Hi, we need a reception robot with a touch screen on its chest, for hospital lobbies, banks and town halls. It greets people, checks them in, reads a contactless card (85.6 × 54 mm) and prints a queue ticket on 58 mm paper. It should look like a friendly boy in a cap, shorts and trainers, 1.4 to 1.8 m tall, with a lit face. It has to turn its head, wave, point, close its hands, and hold up to 0.3 kg in each while gesturing. It needn't walk, but it must get around by itself.

It works indoors on hard floors at 0.6 m/s or more, with dips up to 10 mm in old stone. It has to pass an 800 mm doorway with its arms down, turn on the spot inside a 1 m circle, and stop before a stair edge. It runs 9 hours on a charge, then recharges itself overnight, in 10 hours at most. Two people lift it into a van, so keep it under 60 kg. Visitors will lean on the screen (at least 10 inch; allow 60 N anywhere on it) and rest a foot on whatever is near the floor (200 N). One emergency stop must cut all motion, and releasing it must not start anything.

We expect to sell 100 a year. Aim for a build cost near $8,000, and no more than $30,000 of tooling in total. We assemble, wire and test here. Around us are the usual suppliers of a small robot maker: foundries, moulders, machine shops, sheet metal and welding, vacuum forming, 3D printing, rubber, springs, circuit boards, plating and paint. Our check-in app runs on Android.

# The design

**What a day in the lobby asks**

Three loads shape the robot: 60 N on the screen, a hard stop at a stair edge, and an arm held level with 0.3 kg in the hand. I settle on 1.6 m and about 50 kg, with the battery in the base and the centre of mass near 0.5 m. The mass limit leaves room for a plain welded steel frame, which costs less than a machined aluminium one.

**Legs that stand, shoes that roll**

Walking legs would need about six strong drives each, and a fall would hurt someone. A single pedestal is cheapest but loses the boy. So two rigid legs stand in one base shaped like a pair of shoes, and the shoes hide the wheels.

Each leg is a 40 × 40 × 2 mm steel tube. The screen load puts about 69 N m on the pair at the lead holes near their feet. With some 3,500 mm³ of section modulus each, that is about 10 MPa. Above them, four 20 mm tubes between a hip plate and a shoulder deck carry the torso.

Two 140 mm hub motors at x ±198 turn the robot on the spot, and four casters steady it. At 95 rpm it does 0.7 m/s. Pulling away at 0.5 m/s² with 3 % rolling drag takes about 40 N, or 1.4 N m a wheel, against 5 rated. Spring-applied brakes of 6 N m give at most 2 × 6 / 0.07 = 171 N. The tyres lose some grip as weight moves onto the front casters, but on a dry floor it still stops in about 0.1 m, including 30 ms of delay. That braking tips it forward with 85 N m at most. The front casters hold 116.

**Tyres that follow a worn floor**

Fixed wheels would hang over a dip. Wheels carried only on soft springs would let the whole figure sway. Each wheel therefore sits on a hinged arm. A screw in the arm's nose stands on the chassis, so the wheel cannot rise and carries its 200 N rigidly. Over a dip a spring pushes it down by up to 14 mm. The tyre then bears about 115 N at the start and 75 N at full drop.

**A boy's skin without injection moulds**

Injection moulds for shells this large would use up the tooling money on one or two pieces. At 100 a year I form the 15 large skins from ABS sheet over simple tools. The torso's two halves share one tool, and so do the base cover and its heel. Forming asks for open half shells with sides that lean in, and for walls that end up 2 to 2.7 mm thick. Small shells with bosses inside are printed in PA12 powder, and the arm sleeves in ABS filament. Only the forearm's skirt is moulded, in soft rubber, so that it yields to a finger at the elbow.

**Arms that hang on bearings, not gearboxes**

Each arm has five axes: shoulder pitch and roll, upper-arm twist, elbow and forearm twist. Strain-wave drives would be stiffer, but twelve of them with the head's do not fit the cost. I use bus servos and keep most of the bending out of their gears.

I estimate the arm at 2.0 kg, centred 0.27 m out. With 0.3 kg at 0.5 m, a level arm asks 6.8 N m of the shoulder; the servo gives 7.5 rated and 15 at stall. The elbow needs about 2.0 N m and the upper-arm twist 2.3, against 2.4 rated and 4.9 at stall. The head, 1.4 kg about 0.13 m above its pivot, needs 0.5 N m at 15°.

The pitch shaft is 30 mm stainless in two thin ball bearings 16 mm apart. An arm held out sideways puts 9 N m on them, or about 560 N each, well inside their static rating of some 2,900 N. An Oldham coupling passes only torque from the servo. The twist joints use the same bearings.

Inside the shoulder ball, a steel yoke carries the arm on the roll servo's horn and on an idler bearing. At stall its 4 mm web sees about 160 MPa of shear. S235 would yield there, at 136, so the yoke is S355, which bears 205. The arm leaves the ball through a 5.5 mm slit, too narrow for a finger, as a 4.5 mm blade. The pitch servo's 15 N m bends that blade to 123 MPa, a quarter of what 7075-T6 aluminium yields at. A level arm bends it to 56, against about 160 in fatigue.

**Hands for a leaflet**

A motor in each finger would make the fingers too thick. Five micro servos sit in the cuff and wind cords instead. At 0.15 N m on a 4.3 mm winding radius, a cord pulls 35 N. On a mean lever of 7.2 mm that gives 0.25 N m at the knuckle, less what the return spring takes. A 0.3 kg load at the tips of four fingers needs 0.06 each.

**Screen, tickets and cards**

The 12.1 inch panel sits 1,163 mm up and leans back 20° toward a standing reader. The printer is below it, behind a fascia held by magnets, so a paper change needs no tool. The fascia's shelf holds the card reader.

**Nine hours and one red button**

The mean draw is about 70 W. A 24 V, 30 Ah lithium pack holds 720 Wh, and nine tenths of that lasts 9.3 hours. The dock gives 5 A; boards and computer take about 1.2, so a charge lasts 8 hours.

Two relays in series feed the drives, and a third pre-charges them. The stop button drops all three, and only the controller can bring them back. The computer stays on.

**Leads through turning joints**

Power runs up the left leg and data up the right. The arm's leads pass through the hollow pitch shaft in a nylon liner. The elbow's lead makes a free bow, and the hand's lead rolls as a hairpin round the wrist, so neither is twisted sharply.

**Building and opening it**

The chassis gets its casters, wheels, boards and legs first. The base cover then slides down over the columns, and the rim goes on from below. Leg shells, torso frame, shoulders, arms and head follow, and the torso closes last. The battery goes in at the very end, so nothing is live during assembly. Four screws free the heel cover for battery and fuses, and four more open the hatch to the computer.

**Check against the brief**

- Look: cap, shorts and trainers are drawn; whether the boy seems friendly is for the buyer to say.
- Height: met, 1.6 m within 1.4 to 1.8.
- Mass under 60 kg: about 50 kg by estimate; weigh the first robot.
- Doorway: met, about 570 mm over hanging arms, of 800.
- Turning circle: met, about 0.78 m of 1 m.
- Speed: met, 0.7 m/s against 0.6.
- Getting around by itself: to be tested. A lidar between the feet and sonars at base, knees and hips are fitted.
- Gestures and lit face: met, with 12 axes in arms and neck, a servo for each finger, and lamps behind eyes and mouth.
- Dips: met for the drive wheels, which drop 14 mm where 10 are asked. How the 50 mm casters cross an edge is to be tested.
- Stair edge: to be tested. The floor sensors look over 200 mm ahead of the casters; my worst estimate of the stop is 0.17 m.
- 60 N on the screen: partly met. At its top edge it takes about 70 N to tip the robot, with the rear casters swung forward and the wheel springs extended. But 60 N there leaves little weight on the tyres, so the robot leans back by about 3° and may roll away; to be tested. The rear casters must move back, in longer heels, until the braked tyres hold against 60 N; how far has to be worked out within the turning circle. That ends the rolling, but most of the lean comes from the wheel springs and stays; whether visitors put up with it is to be tested.
- Foot on the shoe: to be tested. The toe rib sees about 18 MPa, but the sheet beside it, the heel and the rim have still to be worked out for 200 N.
- 0.3 kg a hand: met for gestures by stall torque. Long level holds are to be tested, because the servos' rated torque is assumed to be half of stall and may be nearer a third. The shoulder would then have 5 N m for 6.8, and the arm brakes asked for below must carry such holds.
- Screen, card, paper and Android computer: met, with 12.1 inches against 10, a reader for ID-1 cards (85.6 × 54 mm) and a printer for 58 mm paper. Speakers and microphones are fitted for greeting.
- 9 hours, and recharge within 10: the recharge is met on paper, at 8. The run of 9.3 leaves the arm brakes only 2 W on average, so it is to be checked with them; both are to be confirmed in use. Once the pack has lost 3 % to age, even that is gone. It must be larger; how much has to be worked out, and up to 38 Ah would still recharge in 10 hours. The robot has contacts and a receiver for a dock, but the dock itself is still to be designed.
- Emergency stop: partly met. It cuts the power of every drive, and releasing it starts nothing. But the arms have no brakes and sink afterwards; how fast is to be tested. Every arm joint that weight can turn needs a spring-applied brake, whose mass and current have to be worked into the 6.8 N m and the 70 W. It must slip under a firm push, or a hand caught by the arm would stay caught.
- Cost and tooling: not costed. Both need quotes before release, against $8,000 a robot and $30,000 of tooling. Formed and printed skins, bus servos and welded steel serve both.

Weak spots that remain: a sideways push of about 70 N at the shoulder overturns it. The wheels must stand further apart, in wider shoes; how far has to be worked out, within the doorway and the turning circle, for a visitor who leans on it. One who stumbles against it can still knock it over, as even shoes that filled the doorway would withstand less than 150 N. The armpit can pinch a finger, and only a torque limit in software guards it. A hard stop must keep the arm a finger's width off the chest, with soft rubber in the wedge above. Some plugs on the power board are alike, so their leads must be marked. Each also needs its own key, or the battery could feed the drives past the stop relays.

**A boy too easily pushed over**

None of these five changes is in the model that follows yet. All five hold up its release, because each keeps someone from being hurt. The larger pack is not in it either.

design.py (build123d, millimetres) builds the pieces and their assembly, and ends with product, the parts list, where each made piece names the folder of its shop programs. Part 1 of 5:

FILE: design.py
import math
from collections import defaultdict
from contextlib import contextmanager
from functools import cache

from build123d import *


# ================================================================ outer form

HEIGHT = 1600
SHOULDER_X, SHOULDER_Z = 203, 1205
NECK_Z = 1305  # the head nods about this height
ELBOW_S, KNUCKLE_S = 258, 514  # down the arm from the shoulder
CARRY_ANGLE = 6  # the forearm leans in from the line of the upper arm
ELBOW_AHEAD = 22  # the elbow's pivot lies ahead of the arm's axis, so that the cuffs clear at full bend
POSE = {1: dict(pitch=0, roll=14, twist=0, elbow=0), -1: dict(pitch=130, roll=51, twist=0, elbow=16)}  # 1 is the robot's left, at +x
HAND = {1: "left", -1: "right"}

WALL = 2.5  # printed shells
SEAM = 0.25  # each side of a parting
SEAT = 0.1  # between a skin and what is screwed or bonded to it
# walls that the sheets draw down to
COVER_WALL, PAN_WALL, LEG_WALL, TORSO_WALL, BELT_WALL, HATCH_WALL, HEAD_WALL, CAP_WALL = 2.5, 2.4, 2.4, 2.6, 2, 2, 2.3, 2.7

# shoe: x, toe y, heel y, ankle front y, ankle back y, heights of toe cap, instep, collar and heel
SHOE = [(0, -313, 188, -50, 50, 129, 143, 152, 151), (20, -316, 188, -48, 48, 130, 145, 158, 153), (33, -321, 190, -46, 46, 133, 153, 196, 158),
        (41, -325, 193, -48, 48, 136, 162, 250, 164), (52, -331, 200, -60, 60, 139, 171, 272, 173), (66, -338, 214, -69, 71, 143, 183, 280, 182),
        (95, -350, 254, -78, 81, 149, 190, 282, 191), (130, -356, 277, -80, 83, 151, 192, 282, 194), (172, -350, 273, -71, 74, 148, 186, 280, 188),
        (190, -341, 264, -60, 62, 144, 178, 272, 181), (203, -331, 252, -52, 50, 139, 173, 250, 174), (215, -317, 235, -46, 34, 133, 168, 214, 166),
        (227, -296, 203, -50, 14, 124, 158, 168, 154), (235, -268, 150, -72, -16, 109, 134, 135, 128), (240, -228, 60, -104, -55, 82, 91, 91, 86),
        (242, -190, -25, -128, -90, 56, 60, 61, 58)]
INSTEP_X, INSTEP_HALF, INSTEP_BLEND, INSTEP_RISE = 128, 59, 7, 4.5  # the raised tongue that carries the laces
RIM_Z, PAN_Z, COLLAR_Z = 76, 33, 243  # the cover's lower edge, the pan's floor and the collars, on their inner faces
COLLAR_BEVEL, COLLAR_SLOPE = (2.1, 3.3), 35  # the broken edge of each collar, outside and inside
TURRET_Y, TURRET_R, TURRET_TOP, TURRET_SLIT = -208, 50, 218, (195, 207)
LACE_X, LACE_Y, LACE_PITCH, LACE_W, LACE_LENGTHS = 128, -128, 24, 4, (72, 84, 88, 88, 86)
PIN_HOLE_D, PIN_HOLE_PITCH, PIN_HOLE_ROWS = 2.5, 9, {-116: 9, -140: 13, -164: 13, -188: 13, -212: 13, -236: 11, -247: 9, -258: 7, -269: 5}
EYELET_SPAN = 12 * PIN_HOLE_PITCH  # a hole beside each end of a lace

# leg: z, centre x, half width, half depth
LEG = [(232, 122, 76, 78), (330, 117, 77, 82), (410, 114, 78, 88), (460, 112, 79, 91), (540, 107, 80, 91), (580, 104, 80, 88),
       (640, 100, 83, 88), (716, 97, 84, 88), (728, 97, 84, 88), (737, 97, 78, 82), (762, 97, 77, 81)]
LEG_FULL = 2.6
PAD_X, PAD_Z, PAD_HALF_W, PAD_HALF_H, PAD_RISE = 108, 514, 62, 86, 8
PAD_STEPS, PAD_BLEND = (1.13, 0.95), 0.12  # the border and the pad within it, as shares of its size
PAD_WAIST, PAD_FLARE, PAD_FLARE_Z = 0.93, 0.14, (510, 575)  # its sides run straight, and flare toward the top
STRAP_Z, STRAP_HALF, STRAP_RISE = (470, 552), 16, 2  # the pad's straps round the sides
KNEE_SONAR, HIP_SONAR, SONAR_D, SONAR_BEZEL = (112, 458), (97, 827), 18.5, (25, 15, 2)  # the bezel: outside, inside, height

# torso: z, half width, half depth, fullness, half length of the flat front
TORSO = [(721, 185, 92, 2.6, 97), (733, 185, 93, 2.6, 97), (770, 184, 103, 2.6, 85), (827, 180, 116, 2.6, 52), (880, 175, 126, 2.6, 20),
         (927, 171, 130, 2.7, 0), (1000, 165, 130, 2.8, 0), (1060, 159, 126, 2.9, 0), (1130, 159, 116, 3, 0), (1200, 161, 98, 3.3, 0),
         (1238, 162, 84, 3.4, 0), (1253, 153, 78, 3.1, 0), (1264, 108, 73, 2.4, 0), (1272, 69, 64, 2.1, 0), (1281, 59, 59, 2, 0), (1294, 58, 58, 2, 0)]
HEM_Z, TORSO_TOP, CROTCH_Z, CROTCH_W, ARM_HOLE_D = 733, 1274, 775, 18, 72
LEG_TOP = HEM_Z - 1  # the leg shells draw out under the hem, and the base cover then slides up the columns
BELT_Z, BELT_W, BADGE_R, BADGE_Y, BADGE_LENS_D = 927, 37, 46, -147, 68
SCREEN_W, SCREEN_H, SCREEN_DEEP, SCREEN_R, SCREEN_TILT, SCREEN_AT = 306, 203, 19, 14, 20, (0, -143, 1163)
PANEL_ACTIVE, PANEL_DEEP, BEZEL, PANEL_PLAY = (261, 163), 12, 3, 1
FASCIA_W, FASCIA_Z, FASCIA_Y, PAPER_SLOT_Z, PAPER_SLOT_W = 122, (988, 1054), -137, 1033, 88
SHELF_W, SHELF_Y, SHELF_Z, READER = 128, -186, (992, 1005), (114, 44, 7)
CHEST_CAMERA_Z, CAMERA_D = 1262, 20
HATCH_W, HATCH_Z, HATCH_OPENING = 240, (948, 1116), (190, 112)
STOP_AT, SWITCH_AT = (0, 1178), (55, 1150)  # on the back
STRIP_T, STRIP_HALF, STRIP_SCREW_Y, TORSO_STRIP_Z, HEAD_STRIP_Z = 3, 20, 12, (750, 870, 1090), (1345, 1430)  # strips and screws of the side seams

# head: z, half width, half depth of the face, half depth of the skull, fullness
HEAD = [(1292, 58, 58, 58, 2), (1303, 59, 59, 59, 2), (1309, 66, 72, 67, 2.05), (1315, 75, 86, 76, 2.1), (1325, 84, 97, 87, 2.2), (1343, 96, 105, 99, 2.3),
        (1379, 107, 110, 110, 2.4), (1416, 111, 111, 114, 2.4), (1453, 114, 113, 115, 2.4), (1485, 114, 113, 113, 2.3), (1512, 108, 109, 105, 2.2), (1536, 98, 101, 94, 2.1)]
CHIN_Z, HEAD_TOP, NECK_R, NECK_FLARE = 1304, 1522, 53, (4, 9)  # at full nod a finger still has room between chin and collar
EYE_X, EYE_Z, EYE_W, EYE_H, SOCKET_DEPTH = 51, 1420, 40, 50, 4
NOSE_Z, NOSE_RISE, NOSE_ROOT_Z = 1389, 19, 1462
MOUTH_Z, MOUTH_HALF, MOUTH_SAG, MOUTH_W = 1343, 27, 5, 7
# cap, above its tilted rim: height, half width, reach to the front, reach to the back
CAP = [(-22, 133, 156, 135), (0, 130, 147, 133), (25, 127, 138, 130), (50, 122, 128, 123), (75, 110, 114, 109), (100, 87, 89, 85), (118, 55, 55, 53), (127, 22, 22, 22), (128, 8, 8, 8)]
CAP_Z, CAP_TILT, CAP_FULL = 1468, 16, 2.15
VISOR_DROP, VISOR_RISE, VISOR_END_Y, VISOR_END_H = 2, 38, 14, 7
POD_AT, POD_W, POD_H, POD_DEEP, POD_DOT_X, POD_DOT_D = (0, -90, 1563), 52, 36, 34, 17, 3
POD_FOOT_D, POD_FOOT_UP = 53, 3  # its tail ends on the dome in a low land, where a feather edge would not form

BALL_R, BALL_NECK_R, BALL_NECK_X, BALL_SLOT_W = 51, 42, 39, 5.5
# arm shells: distance from the shoulder, centre (outward), half width, half depth
UPPER_ARM = [(16, 0, 41, 43), (40, 0, 44, 46), (75, 1, 49, 50), (135, 3, 54, 54), (185, 3, 56, 55), (208, 2, 54, 54), (228, 0, 49, 49), (240, 0, 44, 44)]
FOREARM = [(266, 0, 44, 44, 2), (300, 0, 43.5, 43.5, 2), (336, 0, 42.5, 42.5, 2), (366, 0, 43, 45, 2.1), (400, 0, 43, 48, 2.15), (440, 1, 44, 50, 2.15),
           (480, 1, 44, 51, 2.15), (524, 0, 41, 49, 2.15)]  # and fullness: it turns with the hand, and is round where it runs in its band
BAND_PROUD, BAND_LAP, BAND_GAP, BAND_WALL, FOREARM_TOP = 1.2, 7, 1, 2, 304.5
SHOULDER_BAND, FOREARM_BAND = (38, 66, 11), (287, 319, 18)  # upper edge, lower edge, slant
ELBOW_BAND = (196, 213, 228)  # upper edge in front, upper edge at the sides, lower edge
ELBOW_R, ELBOW_FLAT, ELBOW_CAP = 50, 46, (34, 3)
FOREARM_STUDS, STUD_D = (339, 414), 7  # on the inner side
CUFF_EDGE = [(-52, 428), (-22, 445), (4, 460), (19, 481), (29, 501), (54, 516)]  # outward, distance from the shoulder
CUFF_PLATE_S, CUFF_PLATE_HALF, CUFF_PLATE_RISE, CUFF_HOLES = 459, (21, 39), 3, [(26, 452), (26, 461)]
# palm: distance from the shoulder, centre (outward), half thickness, half breadth, fullness
PALM = [(432, 0, 37, 37, 2), (446, 0, 34, 37, 2.1), (468, -2, 24, 36, 2.6), (490, -1, 16, 36, 3.4), (505, 0, 12, 36, 4)]
FINGER_W, FINGER_R, FINGER_PITCH, PHALANX, FINGERTIP = 16, 9, 17.5, 29, 26
THUMB_AT, THUMB_SPREAD, THUMB_LEAN = (-16, -54.5, 490), 39, 8
THUMB_TURN = 25  # its hinge is turned so far from the fingers' that it closes on the side of the curled index, and never crosses their path

# ================================================================ inside

PLATE, BRACKET, BRACKET_R = 5, 2.5, 2.5  # steel plates; aluminium brackets and their inner radius
CHASSIS_Z = 68
DECK_Z = CHASSIS_Z + PLATE
WHEEL_X, WHEEL_Y, WHEEL_D, WHEEL_W, AXLE_D = 198, -72, 140, 45, 15
SWING_X, SWING_T, SWING_PIVOT, SWING_SPRING_Y, SWING_STOP, SWING_STOP_HOLE = 160, 20, (-182, 95), -237, 28, 13  # a wheel drops by 14
RIDE_SCREW_Y, RIDE_SCREW_L = -258, 50  # a screw in each arm's nose stands on the chassis, so that the tyres carry the robot and set its track
SPRING_D, SPRING_WIRE, SPRING_FITTED, SPRING_FREE, SPRING_COILS = 20, 2.5, 30, 45, 6.5  # over a hollow in the floor a tyre bears 115 N, and 75 N at full drop
CASTERS, CASTER_D, CASTER_TRAIL, CASTER_BOLTS, CASTER_T = [(155, -280), (155, 206)], 50, 18, 38, 3
BATTERY, BATTERY_Y = (320, 84, 62), 116  # 42 cells of size 21700, seven in series
COLUMN_X, COLUMN, COLUMN_WALL, FLANGE, FLANGE_T, FLANGE_BOLTS = 108, 40, 2, 100, 10, 80
HIP_Z, SHOULDER_DECK_Z, BEAM_TOP, BEAM_X, BEAM_T, BEAM_W = 786, 1137.5, 1245, 100, 4, 84
UPRIGHT, UPRIGHT_WALL, UPRIGHT_Y = 20, 2, 42
FRAME_Y = UPRIGHT_Y + UPRIGHT / 2
LEG_FORMER_Z, FORMER_H, WAIST_Z = (290, 690), 14, 958
FORMER_HALF, LEG_SCREW_X, FORMER_SCREW = 38, 31, (COLUMN / 2 + 11, 10)  # from the column
CHEST_FIXINGS, CHEST_SCREWS, SCREEN_SCREW_X, BACK_SCREW_X = (1082, 1120), (1101, 1178), 64, 86
TRAY_Z, TRAY, TRAY_T, TRAY_SCREWS_Z = (868, 1019), (236, 98), 4, 36
COVER_PILLARS, PAN_PILLARS, RIM_LAP = [(100, -63), (100, 63)], [(55, -275), (205, -205), (205, 110), (62, 172)], 6  # the pan rises inside the cover
HEEL_SEAM_Y, HEEL_SCREW_X, HEEL_SCREWS_Y, HEEL_RIB_TOP = 106, 164, (150, 205), 194  # the heel of the cover comes off for battery and fuses
RIB_T, RIB_DEEP, RIB_GAP, TOE_RIB_X, TOE_RIB_SCREWS, HEEL_RIB_X, HEEL_RIB_SCREWS = 10, 30, 0.6, 124, (-312, -278), 197, (98, 170)
LIDAR_Z, LIDAR_PILLARS, LIDAR_SCREWS, TURRET_SCREWS_R = 163, 28, 20, 41
SPEAKER_AT, SPEAKER_SCREWS, DRIVER_AT, DRIVER, DRIVER_SCREWS = (95, -200), 56, (0, -108), (150, 92, 31), (140, 60)
POWER_BOARD, POWER_BOARD_AT, CONTROL_BOARD, CONTROL_BOARD_AT, BOARD_T, BOARD_EDGE = (110, 112), (0, -3), (56, 76), (108, -122), 1.6, 4
SENSOR_BOARD, SENSOR_BOARD_AT, LIGHT_BOARD, LIGHT_SCREWS, BOARD_R, BOARD_PILLAR = (92, 76), (0, -110), (42, 20), 34, 2, 8
DRIP_PILLAR, DRIP_STUD, DRIP_EAVES, DRIP_WALL, DRIP_KERB, DRIP_BOSS, DRIP_SKIRT = 50, 6, 7, 1.6, 7, 4, 20  # the tray over the base control board
POWER_PLUGS = {"battery": (-4, 47), "charger": (40, 48), "switch": (45, 35), "logic": (45, 22), "stop": (47, 10), "controller": (47, 0),
               "servos": (30, -47), "wheels": (10, -47), "sensors": (48, -20)}
POWER_LINK = ("V_BATTERY", "V_STOP", "V_DOCK", "RUN", "START", "V_DRIVE")  # the signals between power and sensor board
DRIVE_FUSE_AT, FUSE_PEG_D = (-22, 42.5), 2.4  # the holder of the drive fuse has a peg in the board
CONTROL_PLUGS = {"supply": (-10, 32), "link": (22, 20), "bus": (22, 2), **{k: (12 * k - 30, -25) for k in range(1, 5)}}
SENSOR_PLUGS = {"supply": (-2.5, 32), "bus": (22, 2), **{k: (12 * k - 48, -25) for k in range(1, 8)}}
LIGHT_PLUGS = {"in": (-5, 0), "out": (5, 0)}
RIM_SENSOR_X, RIM_SENSOR_Z, CONTACT_X, CONTACT_D, CONTACT_SHANK = 14, 55, 22, 16, 8
CONTACT_L, CONTACT_THREAD, TERMINAL, TERMINAL_BARREL = 17, 8, (4.3, 10, 0.8), (7.5, 4, 9)  # ring terminal: bore, outside, thickness; its barrel's offset, diameter and length
HEEL_SONAR_X, INFRARED_D = 140, 12
# The drop sensors look out and down from the corners of the rim, at floor that lies over 200 ahead of the casters and outside the tyres' track.
DROP_SENSORS, DROP_TILT, DROP_SUNK = [(178, 0.2), (172, 0.78)], 20, 3.5  # x, and the share of the way round the rim

# servos: nose, tail, half width, height; their horns: diameter, pitch circle
LARGE, LARGE_HORN, LARGE_SIDE_HOLES, LARGE_BACK_HOLES = (16, 49, 16, 44), (26, 18), ((26, 42), 14), (25, 11)
MEDIUM, MEDIUM_HORN, MEDIUM_HOLES, MEDIUM_TAIL_HOLES = (10, 35, 12.5, 35), (20, 14), ((12.5, 32), 9.5), 8
MICRO, MICRO_HOLES, MICRO_PITCH, MICRO_S, SPOOL_R = (6, 17, 6, 23), (-8.5, 19.5), 13, 420, 4
PLUG, MEDIUM_PLUG_X, LARGE_PLUG_X = (10, 10, 6), 6, 31  # angled plugs on the servos' cases
HORN_H, STUB_D = 5, 10
BEARINGS = {"6806": (30, 42, 7), "688": (8, 16, 5)}  # ISO 15: bore, outside, width
SPINDLE_R, BORE_R, RING_W = (BEARINGS["6806"][0] + 0.01) / 2, (BEARINGS["6806"][1] + 0.01) / 2, BEARINGS["6806"][2]  # the inner rings are pressed on k6, the outer ones slide in H7
IDLER_SEAT = BEARINGS["688"][1] - 0.015  # reamed N7, a press fit
TWIST_D, TWIST_H, TWIST_PCD, TWIST_SIDE_Z, TWIST_SIDE_THREAD = 60, 21, 52, 10.5, 5.5
HUB_SEAT, HUB_THREAD, HUB_PCD = BRACKET + TWIST_H, 8, 18
HUB_PILOT, HUB_SKIRT_D, HUB_GRIP, HUB_COUNTERBORE = (MEDIUM_HORN[0] + 0.04, 1.8), 24, 12.5, 6.2  # the hub is centred on the horn's rim, and screwed to its face
TWIST_OUT = HUB_SEAT + 7
HEAD_SPACER, LONG_SPACER, SHORT_SPACER, SLEEVE_D, YOKE_REACH = 150, 140, 40, 6, 33
STEM_D, BLADE_T, BLADE_S, BLADE_R = 36, 4.5, (41, 53), 2  # the arm passes the seam of the shoulder ball as a blade
ELBOW_WEB, ELBOW_YOKE_REACH, NECK_YOKE_REACH, YOKE_W = 22, 48.5, 45, 24
YOKE_T = {LARGE: 4, MEDIUM: 3}  # steel: the web takes the whole torque of its servo in torsion
UPPER_TWIST_S = ELBOW_S - ELBOW_WEB - TWIST_OUT
UPPER_BULKHEAD_S = UPPER_TWIST_S - LONG_SPACER - BRACKET
FORE_BULKHEAD_S = ELBOW_S + ELBOW_YOKE_REACH
FORE_TWIST_S = FORE_BULKHEAD_S + BRACKET + SHORT_SPACER
SOCKET_S, SOCKET_H, TENON, WRIST_SCREW_S = FORE_TWIST_S + TWIST_OUT, 14.5, 22, 389
UPPER_SCREW_S, CUFF_SCREW_S = UPPER_TWIST_S + BRACKET + TWIST_SIDE_Z, SOCKET_S + 7
NECK_WEB = NECK_Z - BEAM_TOP - TWIST_OUT
HEAD_FORMER_Z = NECK_Z + NECK_YOKE_REACH + BRACKET + HEAD_SPACER
CRADLE_REACH, CRADLE_W, CRADLE_HOLES = 67.5, 44, (6, 14)  # the large servo's bracket: axis to the back of its web
HOUSING_L, HOUSING_LIP, LIP_D, SHAFT_BORE, SHAFT_FLANGE_D, SHAFT_THREAD = 26, 3, 39.6, 15, 38.5, 7
# Oldham coupling: a slider between the jaws of a dog on the servo's horn and the claws of the pitch shaft
DOG, DOG_REACH, DOG_FLOOR, DOG_ANGLE, SLIDER, SLIDER_PLAY, SLIDER_FLOAT = (25, 10), (19, 32), 4, 30, (26, 16, 6), 0.1, 0.6
DOG_COUNTERBORE = (6.2, 1.8)
CLAW_D, CABLE_SLOT, CABLE_SLOT_X, LINER_WALL = 28, 13, 95.5, 1.1  # the arm's leads leave the shaft between its claws
STOP_POST_Y, STOP_POST_L, BUFFER = 27, 45, (15, 8)  # the long end of the dog meets a buffer some degrees past each end of the pitch range
PITCH_SERVO_X = 70  # its front face
TONGUE_W, FINGER_PLAY, PIN_D = 8, 0.3, 2
TENDON_D, TENDON_X, TENDON_MOUTH, BEAD, BEAD_SEAT = 0.6, 6, 5, (2.6, 3), 12  # the tendon's lever is 6 to 7.7 over the whole curl
TENDON_HOLE, TENDON_BEND, TENDON_ENTRY = 1.8, 4, 38  # its holes, the radius of their mouths, and where they begin above the knuckle
FINGER_STOP, FINGER_STOP_R = 135, 5  # a lug in the fork ends the curl of the outer joints
HOOK, RETURN_SPRING, RETURN_COILS, RETURN_FITTED, RETURN_FREE = (5.2, 4.4), (4, 0.5), 34, 30, 23.5  # hook on the first phalanx; outer and wire diameter
CLEAR = {2: 2.4, 2.2: 2.6, 2.5: 2.9, 2.9: 3.4, 3: 3.4, 3.5: 3.9, 4: 4.5, 5: 5.5, 6: 6.6, 8: 9}  # clearance holes
PILOT = {2.2: 1.7, 2.9: 2.3, 3.5: 2.8}  # for thread-forming screws
PITCH = {2: 0.4, 2.5: 0.45, 3: 0.5, 4: 0.7, 5: 0.8, 6: 1, 8: 1.25}

# ================================================================ axes: range in degrees from hanging, rated and peak torque in N m, degrees a second

AXES = {"shoulder pitch": ((-30, 150), 7.5, 15, 60), "shoulder roll": ((6, 122), 7.5, 15, 60), "arm twist": ((-80, 80), 2.4, 4.9, 90), "elbow": ((0, 100), 2.4, 4.9, 90),
        "forearm twist": ((-80, 80), 2.4, 4.9, 120), "head yaw": ((-45, 45), 2.4, 4.9, 60), "head pitch": ((-15, 15), 2.4, 4.9, 45),
        "finger": ((0, 80), 0.25, 0.6, 80), "thumb": ((0, 60), 0.25, 0.6, 60), "wheel": (None, 5, 12, 570)}
CURL, PAYLOAD_KG = 0.7, 0.3  # the outer finger joints turn by this share of the knuckle's angle
OUTER_CURL = CURL * AXES["finger"][0][1]

# ================================================================ modelling helpers

X, Y, Z = Vector(1, 0, 0), Vector(0, 1, 0), Vector(0, 0, 1)
BOTH = (1, -1)
ON, UNDER = (Align.CENTER, Align.CENTER, Align.MIN), (Align.CENTER, Align.CENTER, Align.MAX)


def ring_of(diameter, count=4, start=45):
    return [(diameter / 2 * math.cos(a), diameter / 2 * math.sin(a)) for a in (math.radians(start + 360 * k / count) for k in range(count))]


def corners(width, height=None, at=(0, 0)):
    return [(at[0] + i * width / 2, at[1] + j * (height or width) / 2) for i in BOTH for j in BOTH]


def paired(points):
    return [(side * x, y) for side in BOTH for x, y in points]


def rod(start, way, diameter, length):
    return Solid.make_cylinder(diameter / 2, length, Plane(origin=start, z_dir=way))


def block(x, y, z):
    """A box between pairs of coordinates."""
    return Solid.make_box(abs(x[1] - x[0]), abs(y[1] - y[0]), abs(z[1] - z[0]), Plane(origin=(min(x), min(y), min(z))))


def cut(*solids):
    add(list(solids), mode=Mode.SUBTRACT)


def keep(solid):
    add(solid, mode=Mode.INTERSECT)


def holes(face, points, diameter, depth):
    """Holes into the plane face, against its normal."""
    cut(*[rod(face.from_local_coords((*p, 0)), -face.z_dir, diameter, depth) for p in points])


def tapped(face, points, size, depth):
    """Blind threads, drilled three pitches deeper."""
    holes(face, points, size, depth)
    holes(face, points, round(size - PITCH[size], 2), depth + 3 * PITCH[size])


def lead_clip(plane, diameter, length=10):
    """A seat along the plane's normal that grips a lead, which snaps in through a narrower mouth from +x."""
    cut(plane * rod((0, 0, -length / 2), Z, diameter, length), plane * block((0, 2 * diameter), (-0.4 * diameter, 0.4 * diameter), (-length / 2, length / 2)))


def level(z, up=1):
    return Plane(origin=(0, 0, z), x_dir=X, z_dir=up * Z)


def turned(profile):
    """The section of a round piece from its corners (radius, z)."""
    with BuildSketch(Plane.XZ) as section:
        with BuildLine():
            Polyline(*profile, close=True)
        make_face()
    return section.sketch


def channel(inside, height, thickness=BRACKET, radius=BRACKET_R, foot=0):
    """The section of a bent U in the XZ plane, the back of its web at z = 0; with a foot, of a hat."""
    x = inside / 2
    with BuildSketch(Plane.XZ) as section:
        with Locations((0, height)):
            RectangleRounded(inside + 2 * thickness, 2 * height, radius + thickness)
            RectangleRounded(inside, 2 * (height - thickness), radius, mode=Mode.SUBTRACT)
        knee = height - (radius + thickness if foot else 0)
        with Locations((0, knee)):
            Rectangle(2 * inside, 2 * height, align=(Align.CENTER, Align.MIN), mode=Mode.SUBTRACT)
        for side in BOTH if foot else ():
            with BuildLine():
                toe, heel = side * (x + thickness + foot), side * (x + thickness + radius)
                RadiusArc((side * x, knee), (heel, height), side * (radius + thickness))
                Polyline((heel, height), (toe, height), (toe, height - thickness), (heel, height - thickness))
                RadiusArc((side * (x + thickness), knee), (heel, height - thickness), side * radius)
                Line((side * x, knee), (side * (x + thickness), knee))
            make_face()
    return section.sketch


def other_hand(piece):
    with BuildPart() as part:
        add(mirror(piece, Plane.YZ, mode=Mode.PRIVATE))
    return part.part


# ================================================================ skins
# A skin gives the point of the outer surface at s (0 to 1 along its rows) and t (-1 to 1 across a section).

def ease(value, start, end):
    """0 at start, 1 at end, and a smooth step between."""
    t = min(max((value - start) / (end - start), 0), 1)
    return t * t * (3 - 2 * t)


def through(rows, lengths):
    """The row at s, on curves through the given rows that never overshoot. Steps go by the first column and the columns named."""
    steps = [math.hypot(b[0] - a[0], max(abs(b[i] - a[i]) for i in lengths)) for a, b in zip(rows, rows[1:])]
    rates = [[(v - u) / h for u, v in zip(a, b)] for a, b, h in zip(rows, rows[1:], steps)]
    slopes = [rates[0], *([2 * p * q / (p + q) if p * q > 0 else 0 for p, q in zip(a, b)] for a, b in zip(rates, rates[1:])), rates[-1]]

    def row(s):
        run, k = s * sum(steps), 0
        while k < len(steps) - 1 and run > steps[k]:
            run, k = run - steps[k], k + 1
        t, h = run / steps[k], steps[k]
        return [(1 + 2 * t) * (1 - t) ** 2 * a + t * (1 - t) ** 2 * h * p + t * t * (3 - 2 * t) * b + t * t * (t - 1) * h * q
                for a, b, p, q in zip(rows[k], rows[k + 1], slopes[k], slopes[k + 1])]
    return row


def bisect(short, low, high):
    """The value between low and high at which short(value) stops being true."""
    for _ in range(24):
        mid = (low + high) / 2
        low, high = (mid, high) if short(mid) else (low, mid)
    return low


def oval(angle, full):
    """A point of the unit section, angle from its front: full 2 is a circle, 4 a rounded square."""
    u, v = math.sin(math.radians(angle)), math.cos(math.radians(angle))
    r = (abs(u) ** full + abs(v) ** full) ** (-1 / full)
    return r * u, r * v


def half_oval(t, full, crowd=0):
    """The front half of the unit section with draft, and a skirt past its parting. crowd draws the points to the middle."""
    u, v = oval(99 * ((1 - crowd) * t + crowd * t ** 3), full)
    return (u if v > 0 else math.copysign(1, u)) * (1 - 0.025 * v), v


def rounded_off(points, t):
    """The point at t on the curve that a chain of corners rounds to."""
    chain = [2 * points[0] - points[1], *points, 2 * points[-1] - points[-2]]
    run = (t + 1) / 2 * (len(points) - 1)
    k = min(max(int(run), 0), len(points) - 2)
    f = run - k
    weights = ((1 - f) ** 3, 3 * f ** 3 - 6 * f * f + 4, -3 * f ** 3 + 3 * f * f + 3 * f + 1, f ** 3)
    return sum((p * (w / 6) for p, w in zip(chain[k:k + 4], weights)), Vector())


shoe_row = through([(-r[0], *r[1:]) for r in SHOE[:0:-1]] + SHOE, (1, 7))
leg_row, torso_row, head_row = through(LEG, (2, 3)), through(TORSO, (1, 2)), through(HEAD, (1, 2))
cap_row, upper_arm_row, forearm_row, palm_row = through(CAP, (1,)), through(UPPER_ARM, (2,)), through(FOREARM, (2,)), through(PALM, (2,))


def shoe_skin(s, t):
    x, toe, heel, front, back, cap, instep, collar, counter = shoe_row(s)
    proud = INSTEP_RISE * ease(abs(abs(x) - INSTEP_X), INSTEP_HALF + INSTEP_BLEND, INSTEP_HALF - INSTEP_BLEND)
    instep, front = instep + proud, front - proud
    sole, run = 30, front - toe
    side_view = [(toe - 2, sole), (toe + 1, sole + 0.55 * (cap - sole)), (toe + 0.035 * run, sole + 0.86 * (cap - sole)), (toe + 0.16 * run, cap - 3),
                 (toe + 0.42 * run, cap + 0.36 * (instep - cap)), (front - 0.2 * run, instep - 3), (front - 0.05 * run, instep + 0.2 * (collar - instep)),
                 (front - 0.012 * run, instep + 0.62 * (collar - instep)), (front, collar), ((front + back) / 2, collar), (back, collar),
                 (back + 4, counter + 0.62 * (collar - counter)), (back + 0.2 * (heel - back), counter + 0.15 * (collar - counter)),
                 (heel - 0.2 * (heel - back), counter - 2), (heel - 4, sole + 0.75 * (counter - sole)), (heel + 3, sole)]
    return rounded_off([Vector(x, y, z) for y, z in side_view], -t)


def leg_skin(s, t, facing=-1):
    z, centre, width, depth = leg_row(s)
    u, v = half_oval(t, LEG_FULL)
    x = centre + width * u
    half = PAD_HALF_W * (PAD_WAIST + PAD_FLARE * ease(z, *PAD_FLARE_Z))
    out = (abs((x - PAD_X) / half) ** 6 + abs((z - PAD_Z) / PAD_HALF_H) ** 6) ** (1 / 6)
    pad = sum(ease(out, step, step - PAD_BLEND) for step in PAD_STEPS) / len(PAD_STEPS) * (facing < 0)
    strap = max(ease(abs(z - at), STRAP_HALF + 6, STRAP_HALF - 4) for at in STRAP_Z) * STRAP_RISE * (1 - pad)
    return Vector(-facing * (x + strap * u), facing * v * (depth + strap + PAD_RISE * pad), z)


def leg_back_skin(s, t):
    return leg_skin(s, t, 1)


def torso_skin(s, t):
    z, width, depth, full, flat = torso_row(s)
    u, v = half_oval(t, full, 0.55)
    past = max(abs(u / (1 - 0.025 * v)) * width - flat, 0) / (width - flat)
    bulge = (1 - min(past, 1) ** full) ** (1 / full) if v > 0.02 else v * (width / (width - flat)) ** (1 / full)
    crotch = 0.6 * ease(z, 835, 748) * math.exp(-(width * u / 26) ** 2)
    return Vector(width * u, -depth * bulge * (1 - crotch), z)


def face_skin(s, t):
    z, width, depth, _, full = head_row(s)
    u, v = half_oval(t, full, 0.6)
    x = width * u
    ridge = ease(z, NOSE_ROOT_Z + 22, NOSE_Z) ** 1.5 * ease(z, NOSE_Z - 19, NOSE_Z + 1)
    nose = NOSE_RISE * ridge * math.exp(-(x / (10 + 6 * ease(z, NOSE_Z + 28, NOSE_Z))) ** 2)
    socket = SOCKET_DEPTH * ease(math.hypot((abs(x) - EYE_X - 2) / 30, (z - EYE_Z - 1) / 40), 1.15, 0.75)
    return Vector(x, -depth * v - nose + socket, z)


def skull_skin(s, t):
    z, width, _, depth, full = head_row(s)
    u, v = half_oval(t, full)
    return Vector(-width * u, depth * v, z)


def cap_skin(s, t):
    z, width, front, back = cap_row(s)
    u, v = oval(180 * t, CAP_FULL)
    return Vector(width * u, (back - front) / 2 - (front + back) / 2 * v, z)


def limb_skin(row, full):
    def skin(s, t):
        down, centre, width, depth, *own = row(1 - s)
        u, v = oval(180 * t, own[0] if own else full)
        return Vector(centre + width * u, -depth * v, -down)
    return skin


upper_arm_skin, forearm_skin, palm_skin = limb_skin(upper_arm_row, 2), limb_skin(forearm_row, 0), limb_skin(palm_row, 0)


@cache
def sole_outline(count=120):
    """The cover's lower edge in plan, at even steps from the middle of the heel."""
    def crossing(s, low, high):
        return shoe_skin(s, bisect(lambda t: shoe_skin(s, t).Z < RIM_Z, low, high))
    stations = [s for s in (0.5 + k / 300 for k in range(150)) if shoe_skin(s, 0.2).Z > RIM_Z + 1]
    half = [crossing(s, -1, 0.2) for s in stations] + [crossing(s, 1, 0.2) for s in stations[::-1]]
    edge = Wire.make_polygon([(-p.X, p.Y, 0) for p in half] + [(p.X, p.Y, 0) for p in half[-2:0:-1]])
    return [edge.position_at(k / count) for k in range(count)]


def outline_at(t, inset):
    """The point at t on that outline, moved in by inset."""
    points = sole_outline()
    on = lambda t: rounded_off(points[-2:] + points + points[:3], (2 + (t + 1) / 2 % 1 * len(points)) / (len(points) + 4) * 2 - 1)
    return on(t) + Z.cross(on(t + 0.001) - on(t - 0.001)).normalized() * inset


pan_row = through([(PAN_Z - 12, 21), (PAN_Z - 2, 12.5), (PAN_Z + 10, 7.5), (RIM_Z, 5.2), (RIM_Z + 18, 4.5)], (1,))


def pan_skin(s, t):
    z, inset = pan_row(s)
    return outline_at(t, inset) + Z * z


# sections along, points across, whether a section closes on itself, the axis that the sections are square to
NETS = {shoe_skin: (121, 76, False, X), leg_skin: (140, 61, False, Z), leg_back_skin: (106, 25, False, Z), torso_skin: (70, 53, False, Z),
        face_skin: (60, 61, False, Z), skull_skin: (36, 25, False, Z), cap_skin: (26, 24, True, Z), upper_arm_skin: (20, 16, True, Z),
        forearm_skin: (20, 20, True, Z), palm_skin: (12, 32, True, Z), pan_skin: (12, 120, True, Z)}
PATCH = {shoe_skin: 3}  # the perforated skin is laid in tangent patches, each of so many steps across


def normal_of(skin, s, t, step=1e-3):
    return (skin(s, t + step) - skin(s, t - step)).cross(skin(s + step, t) - skin(s - step, t)).normalized()


@cache
def net_of(skin):
    """Points and outward normals of a skin. Moved along these, its end sections stay flat."""
    sections, count, closed, axis = NETS[skin]
    net = []
    for i in range(sections):
        s, row = i / (sections - 1), []
        for j in range(count):
            t = 2 * j / (count - (not closed)) - 1
            normal = normal_of(skin, s, t)
            if i in (0, sections - 1) and skin is cap_skin and normal.Z > 0.9:
                normal = Z
            elif i in (0, sections - 1):
                normal = (normal - axis * normal.dot(axis)) / max(1 - normal.dot(axis) ** 2, 0.5)
            row.append((skin(s, t), normal))
        net.append(row)
    return net


@cache
def inside(skin, wall=0.0):
    """The solid within a skin, less wall all round (a negative wall adds), lofted through its sections."""
    closed, wires = NETS[skin][2], []
    for row in net_of(skin):
        points = [p - n * wall for p, n in row]
        edge = Edge.make_spline(points, periodic=closed, parameters=list(range(len(points) + closed)))
        ends = points[::PATCH[skin]] if skin in PATCH else []
        edges = [edge.trim(a, b) for a, b in zip(ends, ends[1:])] or [edge]
        wires.append(Wire(edges if closed else [*edges, Edge.make_line(points[-1], points[0])]))
    return Solid.make_loft(wires)


def touching(skin, s, t, depth=0.0):
    normal = normal_of(skin, s, t)
    return Plane(origin=skin(s, t) - normal * depth, x_dir=X - normal * normal.X, z_dir=normal)


@cache
def spot(skin, x, z, depth=0.0, t=0.0):
    """The plane that touches a skin at x and z, depth under it; its normal points out. The search starts from t."""
    s = min((k / 40 for k in range(41)), key=lambda s: abs(skin(s, t).Z - z))
    for _ in range(30):
        p = skin(s, t)
        s += max(min((z - p.Z) / ((skin(s + 1e-4, t).Z - p.Z) / 1e-4), 0.03), -0.03)
        t += max(min((x - p.X) / ((skin(s, t + 1e-4).X - p.X) / 1e-4), 0.08), -0.08)
    return touching(skin, s, t, depth)


def shoe_spot(x, y, depth=0.0):
    """On top of the shoe."""
    s = bisect(lambda s: shoe_row(s)[0] < x, 0, 1)
    return touching(shoe_skin, s, bisect(lambda t: shoe_skin(s, t).Y > y, -1, 1), depth)


def seam_spots(skin, heights):
    """For the screws beside the two seams of a half shell."""
    rows = [bisect(lambda s: skin(s, 0).Z < z, 0, 1) for z in heights]
    return [touching(skin, s, side * bisect(lambda t: abs(skin(s, t).Y) > STRIP_SCREW_Y, 0, 0.95)) for side in BOTH for s in rows]


def bore(plane, diameter, outward=6, inward=8):
    """A hole square through a wall at a spot."""
    return rod(plane.origin + plane.z_dir * outward, -plane.z_dir, diameter, outward + inward)

# ================================================================ base, legs and torso: thermoformed skins and what is fixed to them

TURN = Rot(0, 0, 180)  # the back of the torso is drawn as a front and turned round
LACES = [(side * LACE_X, LACE_Y - k * LACE_PITCH, length) for side in BOTH for k, length in enumerate(LACE_LENGTHS)]
PIN_ROWS = [((side * LACE_X - (count - 1) / 2 * PIN_HOLE_PITCH, y), count) for side in BOTH for y, count in PIN_HOLE_ROWS.items()]
EYELETS = [((x - EYELET_SPAN / 2, y), 2) for x, y, _ in LACES]
COLUMN_OPENING, COLUMN_OPENING_R, TURRET_OPENING = FLANGE + 4, 14, 2 * TURRET_R + 2
WHEEL_OPENING, CASTER_OPENING = (53, 146), 94


def openings(plane, places, width, height=None, radius=None):
    """Round holes of that width, or windows with round corners."""
    with BuildSketch(plane) as shape:
        with Locations(places):
            Circle(width / 2) if height is None else RectangleRounded(width, height, radius)
    return shape.sketch


def column_openings():
    return openings(Plane.XY, paired([(COLUMN_X, 0)]), COLUMN_OPENING, COLUMN_OPENING, COLUMN_OPENING_R)


def turret_opening():
    return openings(Plane.XY, [(0, TURRET_Y)], TURRET_OPENING)


def lace_slots():
    with BuildSketch() as shape:
        for x, y, length in LACES:
            with Locations((x, y)):
                SlotOverall(length, LACE_W)
    return shape.sketch


def bevel_round(top, width, count=90):
    """What a bevel takes off round a level face, from width inside its edge."""
    edge, middle = top.outer_wire(), top.center()
    points = [edge.position_at(k / count) for k in range(count)]
    outward = [Z.cross(b - a).normalized() for a, b in zip(points[-1:] + points, points[1:] + points[:1])]
    outward = [n * math.copysign(1, n.dot(p - middle)) for p, n in zip(points, outward)]
    ring = lambda out, down: Wire([Edge.make_spline([p + n * out - Z * down for p, n in zip(points, outward)], periodic=True, parameters=list(range(count + 1)))])
    run = 1 / math.tan(math.radians(COLLAR_SLOPE))
    return Solid.make_loft([ring(9, 5), ring(9, -0.5)], True) - Solid.make_loft([ring(6 * run - width, 6), ring(-run - width, -1)], True)


def collar_bevels(width, depth=0):
    """The bevels of both collars, at a depth in the wall."""
    shoes = inside(shoe_skin) & block((-300, 300), (-400, 300), (COLLAR_Z, COLLAR_Z + COVER_WALL))
    return [Pos(0, 0, -depth) * bevel_round(collar, width) for collar in shoes.faces().filter_by(Plane.XY).group_by(Axis.Z)[-1]]


def make_base_cover():
    with BuildPart() as part:
        add(inside(shoe_skin))
        keep(block((-300, 300), (-400, HEEL_SEAM_Y - SEAM), (RIM_Z, COLLAR_Z + COVER_WALL)))
        cut(*collar_bevels(COLLAR_BEVEL[0]))
        cut(cover_room())
        with BuildSketch():
            add([column_openings(), turret_opening(), lace_slots()])
            for rows, pitch in ((PIN_ROWS, PIN_HOLE_PITCH), (EYELETS, EYELET_SPAN)):
                with Locations([(x + k * pitch, y) for (x, y), count in rows for k in range(count)]), Locations(Rot(0, 0, 90)):
                    Circle(PIN_HOLE_D / 2)
            with Locations(paired(COVER_PILLARS)):
                Circle(CLEAR[4] / 2)
        extrude(amount=2 * COLLAR_Z, mode=Mode.SUBTRACT)
    return part.part


@cache
def cover_room():
    return (inside(shoe_skin, COVER_WALL) & block((-300, 300), (-400, 300), (0, COLLAR_Z))) - collar_bevels(COLLAR_BEVEL[1], COVER_WALL)


def heel_screws():
    return [shoe_spot(side * HEEL_SCREW_X, y) for side in BOTH for y in HEEL_SCREWS_Y]


def make_heel_cover():
    with BuildPart() as part:
        add(inside(shoe_skin))
        keep(block((-300, 300), (HEEL_SEAM_Y + SEAM, 300), (RIM_Z, COLLAR_Z)))
        cut(inside(shoe_skin, COVER_WALL))
        cut(*[bore(p, CLEAR[4]) for p in heel_screws()])
    return part.part


def make_left_heel_rib():
    """Stands beside the battery, under the seam of the two covers. Its lugs reach in over the battery, and take the heel cover's screws."""
    front, back, window = HEEL_RIB_SCREWS[0] - 10, HEEL_SCREWS_Y[1] + 10, (DECK_Z + 15, DECK_Z + 83)
    with BuildPart() as part:
        add(block((HEEL_RIB_X - RIB_T, HEEL_RIB_X + RIB_T / 2), (front, back), (DECK_Z, HEEL_RIB_TOP)))
        for screw, y in zip(heel_screws(), HEEL_SCREWS_Y):
            add(block((HEEL_SCREW_X - RIB_T, HEEL_RIB_X), (y - 10, y + 10), (round(screw.origin.Z) - RIB_DEEP, COLLAR_Z)))
        keep(Pos(0, 0, -SEAT) * inside(shoe_skin, COVER_WALL))
        extrude(openings(Plane.YZ, [((front + back) / 2, sum(window) / 2)], back - front - 28, window[1] - window[0], 22), amount=300, mode=Mode.SUBTRACT)
        holes(level(DECK_Z, -1), [(HEEL_RIB_X, -y) for y in HEEL_RIB_SCREWS], PILOT[3.5], 13)
        cut(*[bore(p, PILOT[3.5], inward=15) for p in heel_screws()[:2]])
    return part.part


def make_right_heel_rib():
    return other_hand(make_left_heel_rib())


def make_toe_rib():
    """Arches over speaker and control board, from the chassis to the column's flange, and bears a foot that is set on the shoe."""
    toe, foot, leg, flange = TOE_RIB_SCREWS[0] - 10, TOE_RIB_SCREWS[1] + 10, (-FLANGE / 2, 16 - FLANGE / 2), DECK_Z + FLANGE_T + RIB_GAP
    crest = [shoe_spot(TOE_RIB_X - RIB_T / 2, y, COVER_WALL + SEAM).origin for y in range(toe, LACE_Y + LACE_PITCH, 12)]
    crest = [(p.Y, p.Z) for p in crest]
    top, knee = crest[-1][1], crest[len(crest) // 3]
    with BuildPart() as part:
        with BuildSketch(Plane.YZ) as side_view:
            with BuildLine():
                Spline(*crest)
                Polyline(crest[-1], (leg[1], top), (leg[1], flange), (leg[0], flange), (leg[0], top - RIB_DEEP), (LACE_Y, top - RIB_DEEP - 4),
                         (foot, knee[1] - RIB_DEEP - 4), (foot, DECK_Z), (crest[0][0], DECK_Z), crest[0])
            make_face()
            fillet(side_view.vertices().filter_by(lambda v: v.X in (foot, leg[0]) and v.Y > flange + 1), 12)
        extrude(amount=RIB_T / 2, both=True)
        holes(level(DECK_Z, -1), [(0, -y) for y in TOE_RIB_SCREWS], PILOT[3.5], 13)
    return part.part


def rim_spot(x, end, depth=0.0):
    """On the pan's wall, at the toes (end -1) or the heel (1)."""
    return spot(pan_skin, x, RIM_SENSOR_Z, depth, 0.0 if end < 0 else 1.0)


def pan_room():
    return inside(pan_skin, PAN_WALL) & block((-300, 300), (-400, 300), (PAN_Z, 200))


def wheel_openings():
    floor = level(PAN_Z + 1)
    return openings(floor, paired([(WHEEL_X, WHEEL_Y)]), *WHEEL_OPENING, 8) + openings(floor, paired(CASTERS), CASTER_OPENING)


def rim_sonars():
    """Two between the toes, and one in each heel."""
    return [rim_spot(side * RIM_SENSOR_X, -1) for side in BOTH] + [spot(pan_skin, side * HEEL_SONAR_X, RIM_SENSOR_Z, 0, side * 0.86) for side in BOTH]


def drop_spots():
    """At the toes and heels of the left side, then of the right one; y points down the wall."""
    spots = [spot(pan_skin, side * x, RIM_SENSOR_Z, 0, side * t) for side in BOTH for x, t in DROP_SENSORS]
    return [Plane(origin=p.origin, x_dir=p.z_dir.cross(Z), z_dir=p.z_dir) for p in spots]


def drop_aim():
    """The sensor's place in its mount."""
    lean = round(-math.degrees(math.asin(drop_spots()[0].z_dir.Z)))
    return Pos(0, 1.5, -DROP_SUNK) * Rot(lean - DROP_TILT, 0, 0)


def make_drop_sensor_mount():
    """A plug for the rim that holds the sensor at its tilt. The straight foot of its flange stands over the pan's floor, and clocks it."""
    flange, radius = -PAN_WALL - 1.2, SONAR_D / 2 - SEAT
    with BuildPart() as part:
        with Locations((0, 0, -SEAM)):
            Cylinder(radius, 11, align=UNDER)
        with BuildSketch(level(flange)):
            Circle(radius + 1.5)
        extrude(amount=-6)
        add(block((-8, 8), (0, RIM_SENSOR_Z - PAN_Z), (flange - 4, flange - 6)))
        cut(drop_aim() * rod((0, 0, 10), -Z, INFRARED_D + 2 * SEAT, 30))
    return part.part


def contact_spots():
    return [rim_spot(side * CONTACT_X, 1, -2 * SEAM) for side in BOTH]


def under_pan(points):
    return [Plane(origin=(*p, PAN_Z - PAN_WALL), z_dir=-Z) for p in paired(points)]


def rim_holes():
    """Spots and diameters."""
    return [*((p, SONAR_D) for p in rim_sonars() + drop_spots()), *((rim_spot(side * CONTACT_X, 1), CONTACT_SHANK + 0.5) for side in BOTH),
            (rim_spot(0, 1), INFRARED_D + 0.2), *((p, CLEAR[4]) for p in under_pan(PAN_PILLARS))]


def make_base_rim():
    with BuildPart() as part:
        add(inside(pan_skin))
        keep(block((-300, 300), (-400, 300), (PAN_Z - PAN_WALL, RIM_Z + RIM_LAP)))
        cut(pan_room())
        extrude(wheel_openings(), amount=10, dir=-Z, mode=Mode.SUBTRACT)
        cut(*[bore(p, d) for p, d in rim_holes()])
    return part.part


def make_contact_block():
    heel = rim_spot(0, 1).origin.Y
    with BuildPart() as part:
        add(block((-CONTACT_X - 12, CONTACT_X + 12), (heel - 13, heel + 5), (RIM_SENSOR_Z - 9, RIM_SENSOR_Z + 9)))
        add([bore(p, CONTACT_SHANK + 5, -8, CONTACT_L - SEAM) for p in contact_spots()])
        keep(inside(pan_skin, PAN_WALL + SEAT))
        cut(*[bore(rim_spot(side * CONTACT_X, 1), CONTACT_SHANK + 0.1, inward=20) for side in BOTH], bore(rim_spot(0, 1), INFRARED_D + 0.5, inward=20))
    return part.part


def make_lidar_turret():
    foot, floor = 118, LIDAR_Z + TRAY_T
    with BuildPart() as part:
        with Locations((0, 0, foot)):
            Cylinder(TURRET_R, TURRET_TOP - foot, align=ON)
        fillet(part.edges().sort_by(Axis.Z)[-1], 4)
        cut(rod((0, 0, foot), Z, 2 * (TURRET_R - WALL), TURRET_TOP - foot - 4))
        cut(rod((0, 0, TURRET_SLIT[0]), Z, 3 * TURRET_R, TURRET_SLIT[1] - TURRET_SLIT[0]))
        with Locations((0, 0, TURRET_SLIT[0] - 1)), PolarLocations(TURRET_R - 2.2, 3, -90):
            Box(4, 3, TURRET_SLIT[1] - TURRET_SLIT[0] + 2, align=ON)
        with Locations((0, 0, floor)), PolarLocations(TURRET_SCREWS_R + 2, 2):
            Box(10.5, 9, 12, align=ON)
        holes(level(floor, -1), ring_of(2 * TURRET_SCREWS_R, 2, 0), PILOT[2.9], 10)
    return part.part

def leg_screws():
    """On the back of the right leg, which is drawn turned round."""
    return [spot(leg_back_skin, -(COLUMN_X + step), z, -SEAT) for z in LEG_FORMER_Z for step in (-LEG_SCREW_X, LEG_SCREW_X)]


def make_left_leg_front():
    with BuildPart() as part:
        add(inside(leg_skin))
        keep(block((0, 300), (-200, -SEAM), (COLLAR_Z + COVER_WALL + 2 * SEAM, LEG_TOP)))
        cut(inside(leg_skin, LEG_WALL))
        cut(bore(spot(leg_skin, *KNEE_SONAR), SONAR_D))
    return part.part


def make_right_leg_front():
    return other_hand(make_left_leg_front())


def make_right_leg_back():
    with BuildPart() as part:
        add(inside(leg_back_skin))
        keep(block((-300, 0), (SEAM, 200), (COLLAR_Z + COVER_WALL + 2 * SEAM, LEG_TOP)))
        cut(inside(leg_back_skin, LEG_WALL))
        cut(*[bore(p, CLEAR[3.5]) for p in leg_screws()])
    return part.part


def make_left_leg_back():
    return other_hand(make_right_leg_back())


def leg_former(z):
    """For the right leg: a fork that is bonded into the front shell, and goes onto the column from the front."""
    half, head = COLUMN / 2 + SEAM, Vector(-COLUMN_X - FORMER_SCREW[0], FORMER_SCREW[1], z)
    with BuildPart() as part:
        add(inside(leg_back_skin, LEG_WALL + SEAT))
        keep(block((-COLUMN_X - FORMER_HALF, -COLUMN_X + FORMER_HALF), (0, 200), (z - FORMER_H / 2, z + FORMER_H / 2)))
        mirror(about=Plane.XZ)
        cut(*[bore(p, PILOT[3.5], inward=18) for p in leg_screws() if abs(p.origin.Z - z) < 1])
        cut(block((-COLUMN_X - half, -COLUMN_X + half), (-half, 200), (0, HEIGHT)))
        cut(rod(head, X, CLEAR[3.5], 20), rod(head, -X, 8, 20))
        cut(rod((-COLUMN_X, -46, 0), Z, 30, HEIGHT))
    return part.part


def make_right_ankle_former():
    return leg_former(LEG_FORMER_Z[0])


def make_right_thigh_former():
    return leg_former(LEG_FORMER_Z[1])


def make_left_ankle_former():
    return other_hand(make_right_ankle_former())


def make_left_thigh_former():
    return other_hand(make_right_thigh_former())


PRINTER_OPENING = (94, 62)
MAGNET, FASCIA_MAGNETS = (10, 3), [(54, 997), (54, 1046)]  # the fascia pulls off by its shelf for a new roll of paper
SCREEN_LEAD_Z, LEAD_HOLE, PLUG_HOLE = 1150, 16, 24


def arm_opening():
    return openings(Plane.YZ, [(0, SHOULDER_Z)], ARM_HOLE_D)


def crotch_slot():
    with BuildSketch(Plane.XZ) as shape:
        with Locations((0, CROTCH_Z)):
            SlotOverall(CROTCH_Z - HEM_Z + CROTCH_W, CROTCH_W, rotation=90, align=(Align.MAX, Align.CENTER))
    return shape.sketch


def torso_half():
    with BuildPart() as part:
        add(inside(torso_skin))
        keep(block((-300, 300), (-200, -SEAM), (HEM_Z, TORSO_TOP)))
        cut(inside(torso_skin, TORSO_WALL))
        extrude(arm_opening(), amount=200, both=True, mode=Mode.SUBTRACT)
        extrude(crotch_slot(), amount=200, dir=-Y, mode=Mode.SUBTRACT)
    return part.part


def magnet_seats():
    return [spot(torso_skin, x, z, -SEAT) for x, z in paired(FASCIA_MAGNETS)]


def torso_front_holes():
    """Spots and diameters."""
    return [*((spot(torso_skin, side * HIP_SONAR[0], HIP_SONAR[1]), SONAR_D) for side in BOTH), (spot(torso_skin, 0, CHEST_CAMERA_Z), CAMERA_D),
            *((p.offset(-SEAT), MAGNET[0] + SEAT) for p in magnet_seats()),
            (spot(torso_skin, 0, BELT_Z), LEAD_HOLE), (spot(torso_skin, 0, SCREEN_LEAD_Z), PLUG_HOLE)]


def torso_back_holes():
    return [*((spot(torso_skin, side * BACK_SCREW_X, z), CLEAR[3.5]) for side in BOTH for z in (WAIST_Z, *CHEST_SCREWS)),
            *((p, CLEAR[2.9]) for p in seam_spots(torso_skin, TORSO_STRIP_Z)), (spot(torso_skin, *STOP_AT), 22.5), (spot(torso_skin, *SWITCH_AT), 19.5)]  # IEC 60947-5-1: 22.3 to 22.7


SCREEN_SCREWS = [(side * SCREEN_SCREW_X, z) for side in BOTH for z in CHEST_SCREWS]


def printer_opening():
    return openings(Plane.XZ, [(0, sum(FASCIA_Z) / 2)], *PRINTER_OPENING, 4)


def screen_screw_holes():
    return openings(Plane.XZ, SCREEN_SCREWS, 5)


def hatch_opening():
    return openings(Plane.XZ, [(0, sum(HATCH_Z) / 2)], *HATCH_OPENING, 12)


def make_torso_front():
    with BuildPart() as part:
        add(torso_half())
        extrude(printer_opening() + screen_screw_holes(), amount=200, dir=-Y, mode=Mode.SUBTRACT)
        cut(*[bore(p, d) for p, d in torso_front_holes()])
    return part.part


def make_torso_back():
    with BuildPart() as part:
        add(torso_half())
        extrude(hatch_opening(), amount=200, dir=-Y, mode=Mode.SUBTRACT)
        cut(*[bore(p, d) for p, d in torso_back_holes()])
    return part.part


def seam_strip(skin, wall, heights):
    """Lies behind the seam at +x. It is bonded into the front half, and the back half is screwed to it."""
    screws = [p for p in seam_spots(skin, heights) if p.origin.X > 0]
    with BuildPart() as part:
        add(block((NECK_R, 300), (0, math.copysign(STRIP_HALF, screws[0].origin.Y)), (heights[0] - 12, heights[-1] + 12)))
        keep(inside(skin, wall + SEAT))
        bosses = [bore(p, 8, inward=10) & part.part for p in screws]
        cut(Pos(-STRIP_T, 0, 0) * inside(skin, wall + SEAT))
        add(bosses)
        cut(*[bore(p, PILOT[2.9], inward=11) for p in screws])
        mirror(about=Plane.XZ)
    return part.part


def make_torso_seam_strip():
    return seam_strip(torso_skin, TORSO_WALL, TORSO_STRIP_Z)


def hatch_screws():
    return [spot(torso_skin, side * BACK_SCREW_X, z, -2 * SEAT - HATCH_WALL) for side in BOTH for z in (WAIST_Z, CHEST_SCREWS[0])]


def make_hatch():
    with BuildPart() as part:
        add(inside(torso_skin, -SEAT - HATCH_WALL))
        keep(block((-HATCH_W / 2, HATCH_W / 2), (-200, -50), HATCH_Z))
        cut(inside(torso_skin, -SEAT))
        cut(*[bore(p, CLEAR[3.5]) for p in hatch_screws()])
    return part.part


def make_belt_half():
    with BuildPart() as part:
        add(inside(torso_skin, -SEAT - BELT_WALL))
        keep(block((-300, 300), (-200, -SEAM), (BELT_Z - BELT_W / 2, BELT_Z + BELT_W / 2)))
        cut(inside(torso_skin, -SEAT))
    return part.part


def make_front_belt_half():
    with BuildPart() as part:
        add(make_belt_half())
        cut(bore(spot(torso_skin, 0, BELT_Z), LEAD_HOLE))
    return part.part


BADGE_BOARD_Y, LENS_T = -138, 3
BADGE = Plane(origin=(0, BADGE_Y, BELT_Z), x_dir=X, z_dir=-Y)


def make_badge():
    with BuildPart() as part:
        with Locations(BADGE):
            Cylinder(BADGE_R, 30, align=UNDER)
        fillet(part.edges().sort_by(Axis.Y)[0], 7)
        holes(BADGE, [(0, 0)], BADGE_LENS_D + 0.5, LENS_T)
        holes(BADGE, [(0, 0)], BADGE_LENS_D - 6, 30)
        holes(BADGE.offset(-8), [(0, 0)], 2 * BADGE_R - 8, 30)
        with Locations(Plane(origin=(0, BADGE_BOARD_Y, BELT_Z), x_dir=X, z_dir=-Y)):  # bridge for the light board
            Box(2 * BADGE_R - 6, 9, 12, align=UNDER)
        cut(rod((0, BADGE_Y, BELT_Z), Y, PLUG_HOLE, 30))
        cut(*[rod((side * LIGHT_SCREWS / 2, BADGE_BOARD_Y, BELT_Z), Y, PILOT[2.2], 12) for side in BOTH])
        cut(inside(torso_skin, -SEAT))
        cut(inside(torso_skin, -SEAT - BELT_WALL - SEAM) & block((-99, 99), (-200, 0), (BELT_Z - BELT_W / 2 - SEAM, BELT_Z + BELT_W / 2 + SEAM)))
    return part.part


def make_badge_lens():
    with BuildPart() as part:
        Cylinder(BADGE_LENS_D / 2, LENS_T, align=ON)
    return part.part


def make_waist_former():
    with BuildPart() as part:
        add(block((-COLUMN_X - 14, COLUMN_X + 14), (-200, -FRAME_Y), (WAIST_Z - FORMER_H / 2, WAIST_Z + FORMER_H / 2)))
        keep(inside(torso_skin, TORSO_WALL + SEAT))
        with BuildSketch(level(WAIST_Z)):
            with Locations((0, -FRAME_Y)):
                RectangleRounded(2 * COLUMN_X - 36, 92, 38)
        extrude(amount=FORMER_H, both=True, mode=Mode.SUBTRACT)
        for side in BOTH:
            cut(rod((side * COLUMN_X, -FRAME_Y, WAIST_Z), -Y, CLEAR[3.5], 12), rod((side * COLUMN_X, -FRAME_Y - 6, WAIST_Z), -Y, 8, 80))
            cut(bore(spot(torso_skin, side * BACK_SCREW_X, WAIST_Z), PILOT[3.5], inward=18))
    return part.part


def make_left_chest_block():
    top, cheek = CHEST_SCREWS[1] + FORMER_H / 2, (COLUMN_X - 7, COLUMN_X + 7)
    with BuildPart() as part:
        add([block((SCREEN_SCREW_X - 8, cheek[0]), (-200, -FRAME_Y - 8), (z - FORMER_H / 2, z + FORMER_H / 2)) for z in CHEST_SCREWS])
        cut(inside(torso_skin, TORSO_WALL + 21))
        add(block(cheek, (-200, -FRAME_Y), (CHEST_FIXINGS[0] - 8, CHEST_FIXINGS[1] + 8)))
        add(block((cheek[0] - 1, cheek[0] + 6), (-200, -FRAME_Y - 8), (CHEST_SCREWS[0], top)))
        keep(inside(torso_skin, TORSO_WALL + SEAT))
        for z in CHEST_FIXINGS:
            cut(rod((COLUMN_X, -FRAME_Y, z), -Y, CLEAR[3.5], 12), rod((COLUMN_X, -FRAME_Y - 6, z), -Y, 8, 80))
        for z in CHEST_SCREWS:
            cut(rod((SCREEN_SCREW_X, -FRAME_Y, z), -Y, PILOT[3.5], 90), bore(spot(torso_skin, BACK_SCREW_X, z), PILOT[3.5], inward=19))
    return part.part


def make_right_chest_block():
    return other_hand(make_left_chest_block())


SCREEN = Plane(origin=SCREEN_AT, x_dir=X, z_dir=(0, -math.cos(math.radians(SCREEN_TILT)), math.sin(math.radians(SCREEN_TILT))))
PANEL = (SCREEN_W - 2 * (BEZEL + PANEL_PLAY), SCREEN_H - 2 * (BEZEL + PANEL_PLAY), SCREEN_R - BEZEL - PANEL_PLAY)
PANEL_BACK, PANEL_SCREW_Y, PANEL_SCREW_Z = (SCREEN_W - 22, SCREEN_H - 22), 60, -7.5  # the display has two M3 threads in each side
PANEL_SCREWS = [Plane(origin=(x, y, PANEL_SCREW_Z), z_dir=(x, 0, 0)) for x, y in corners(SCREEN_W - 6, 2 * PANEL_SCREW_Y)]
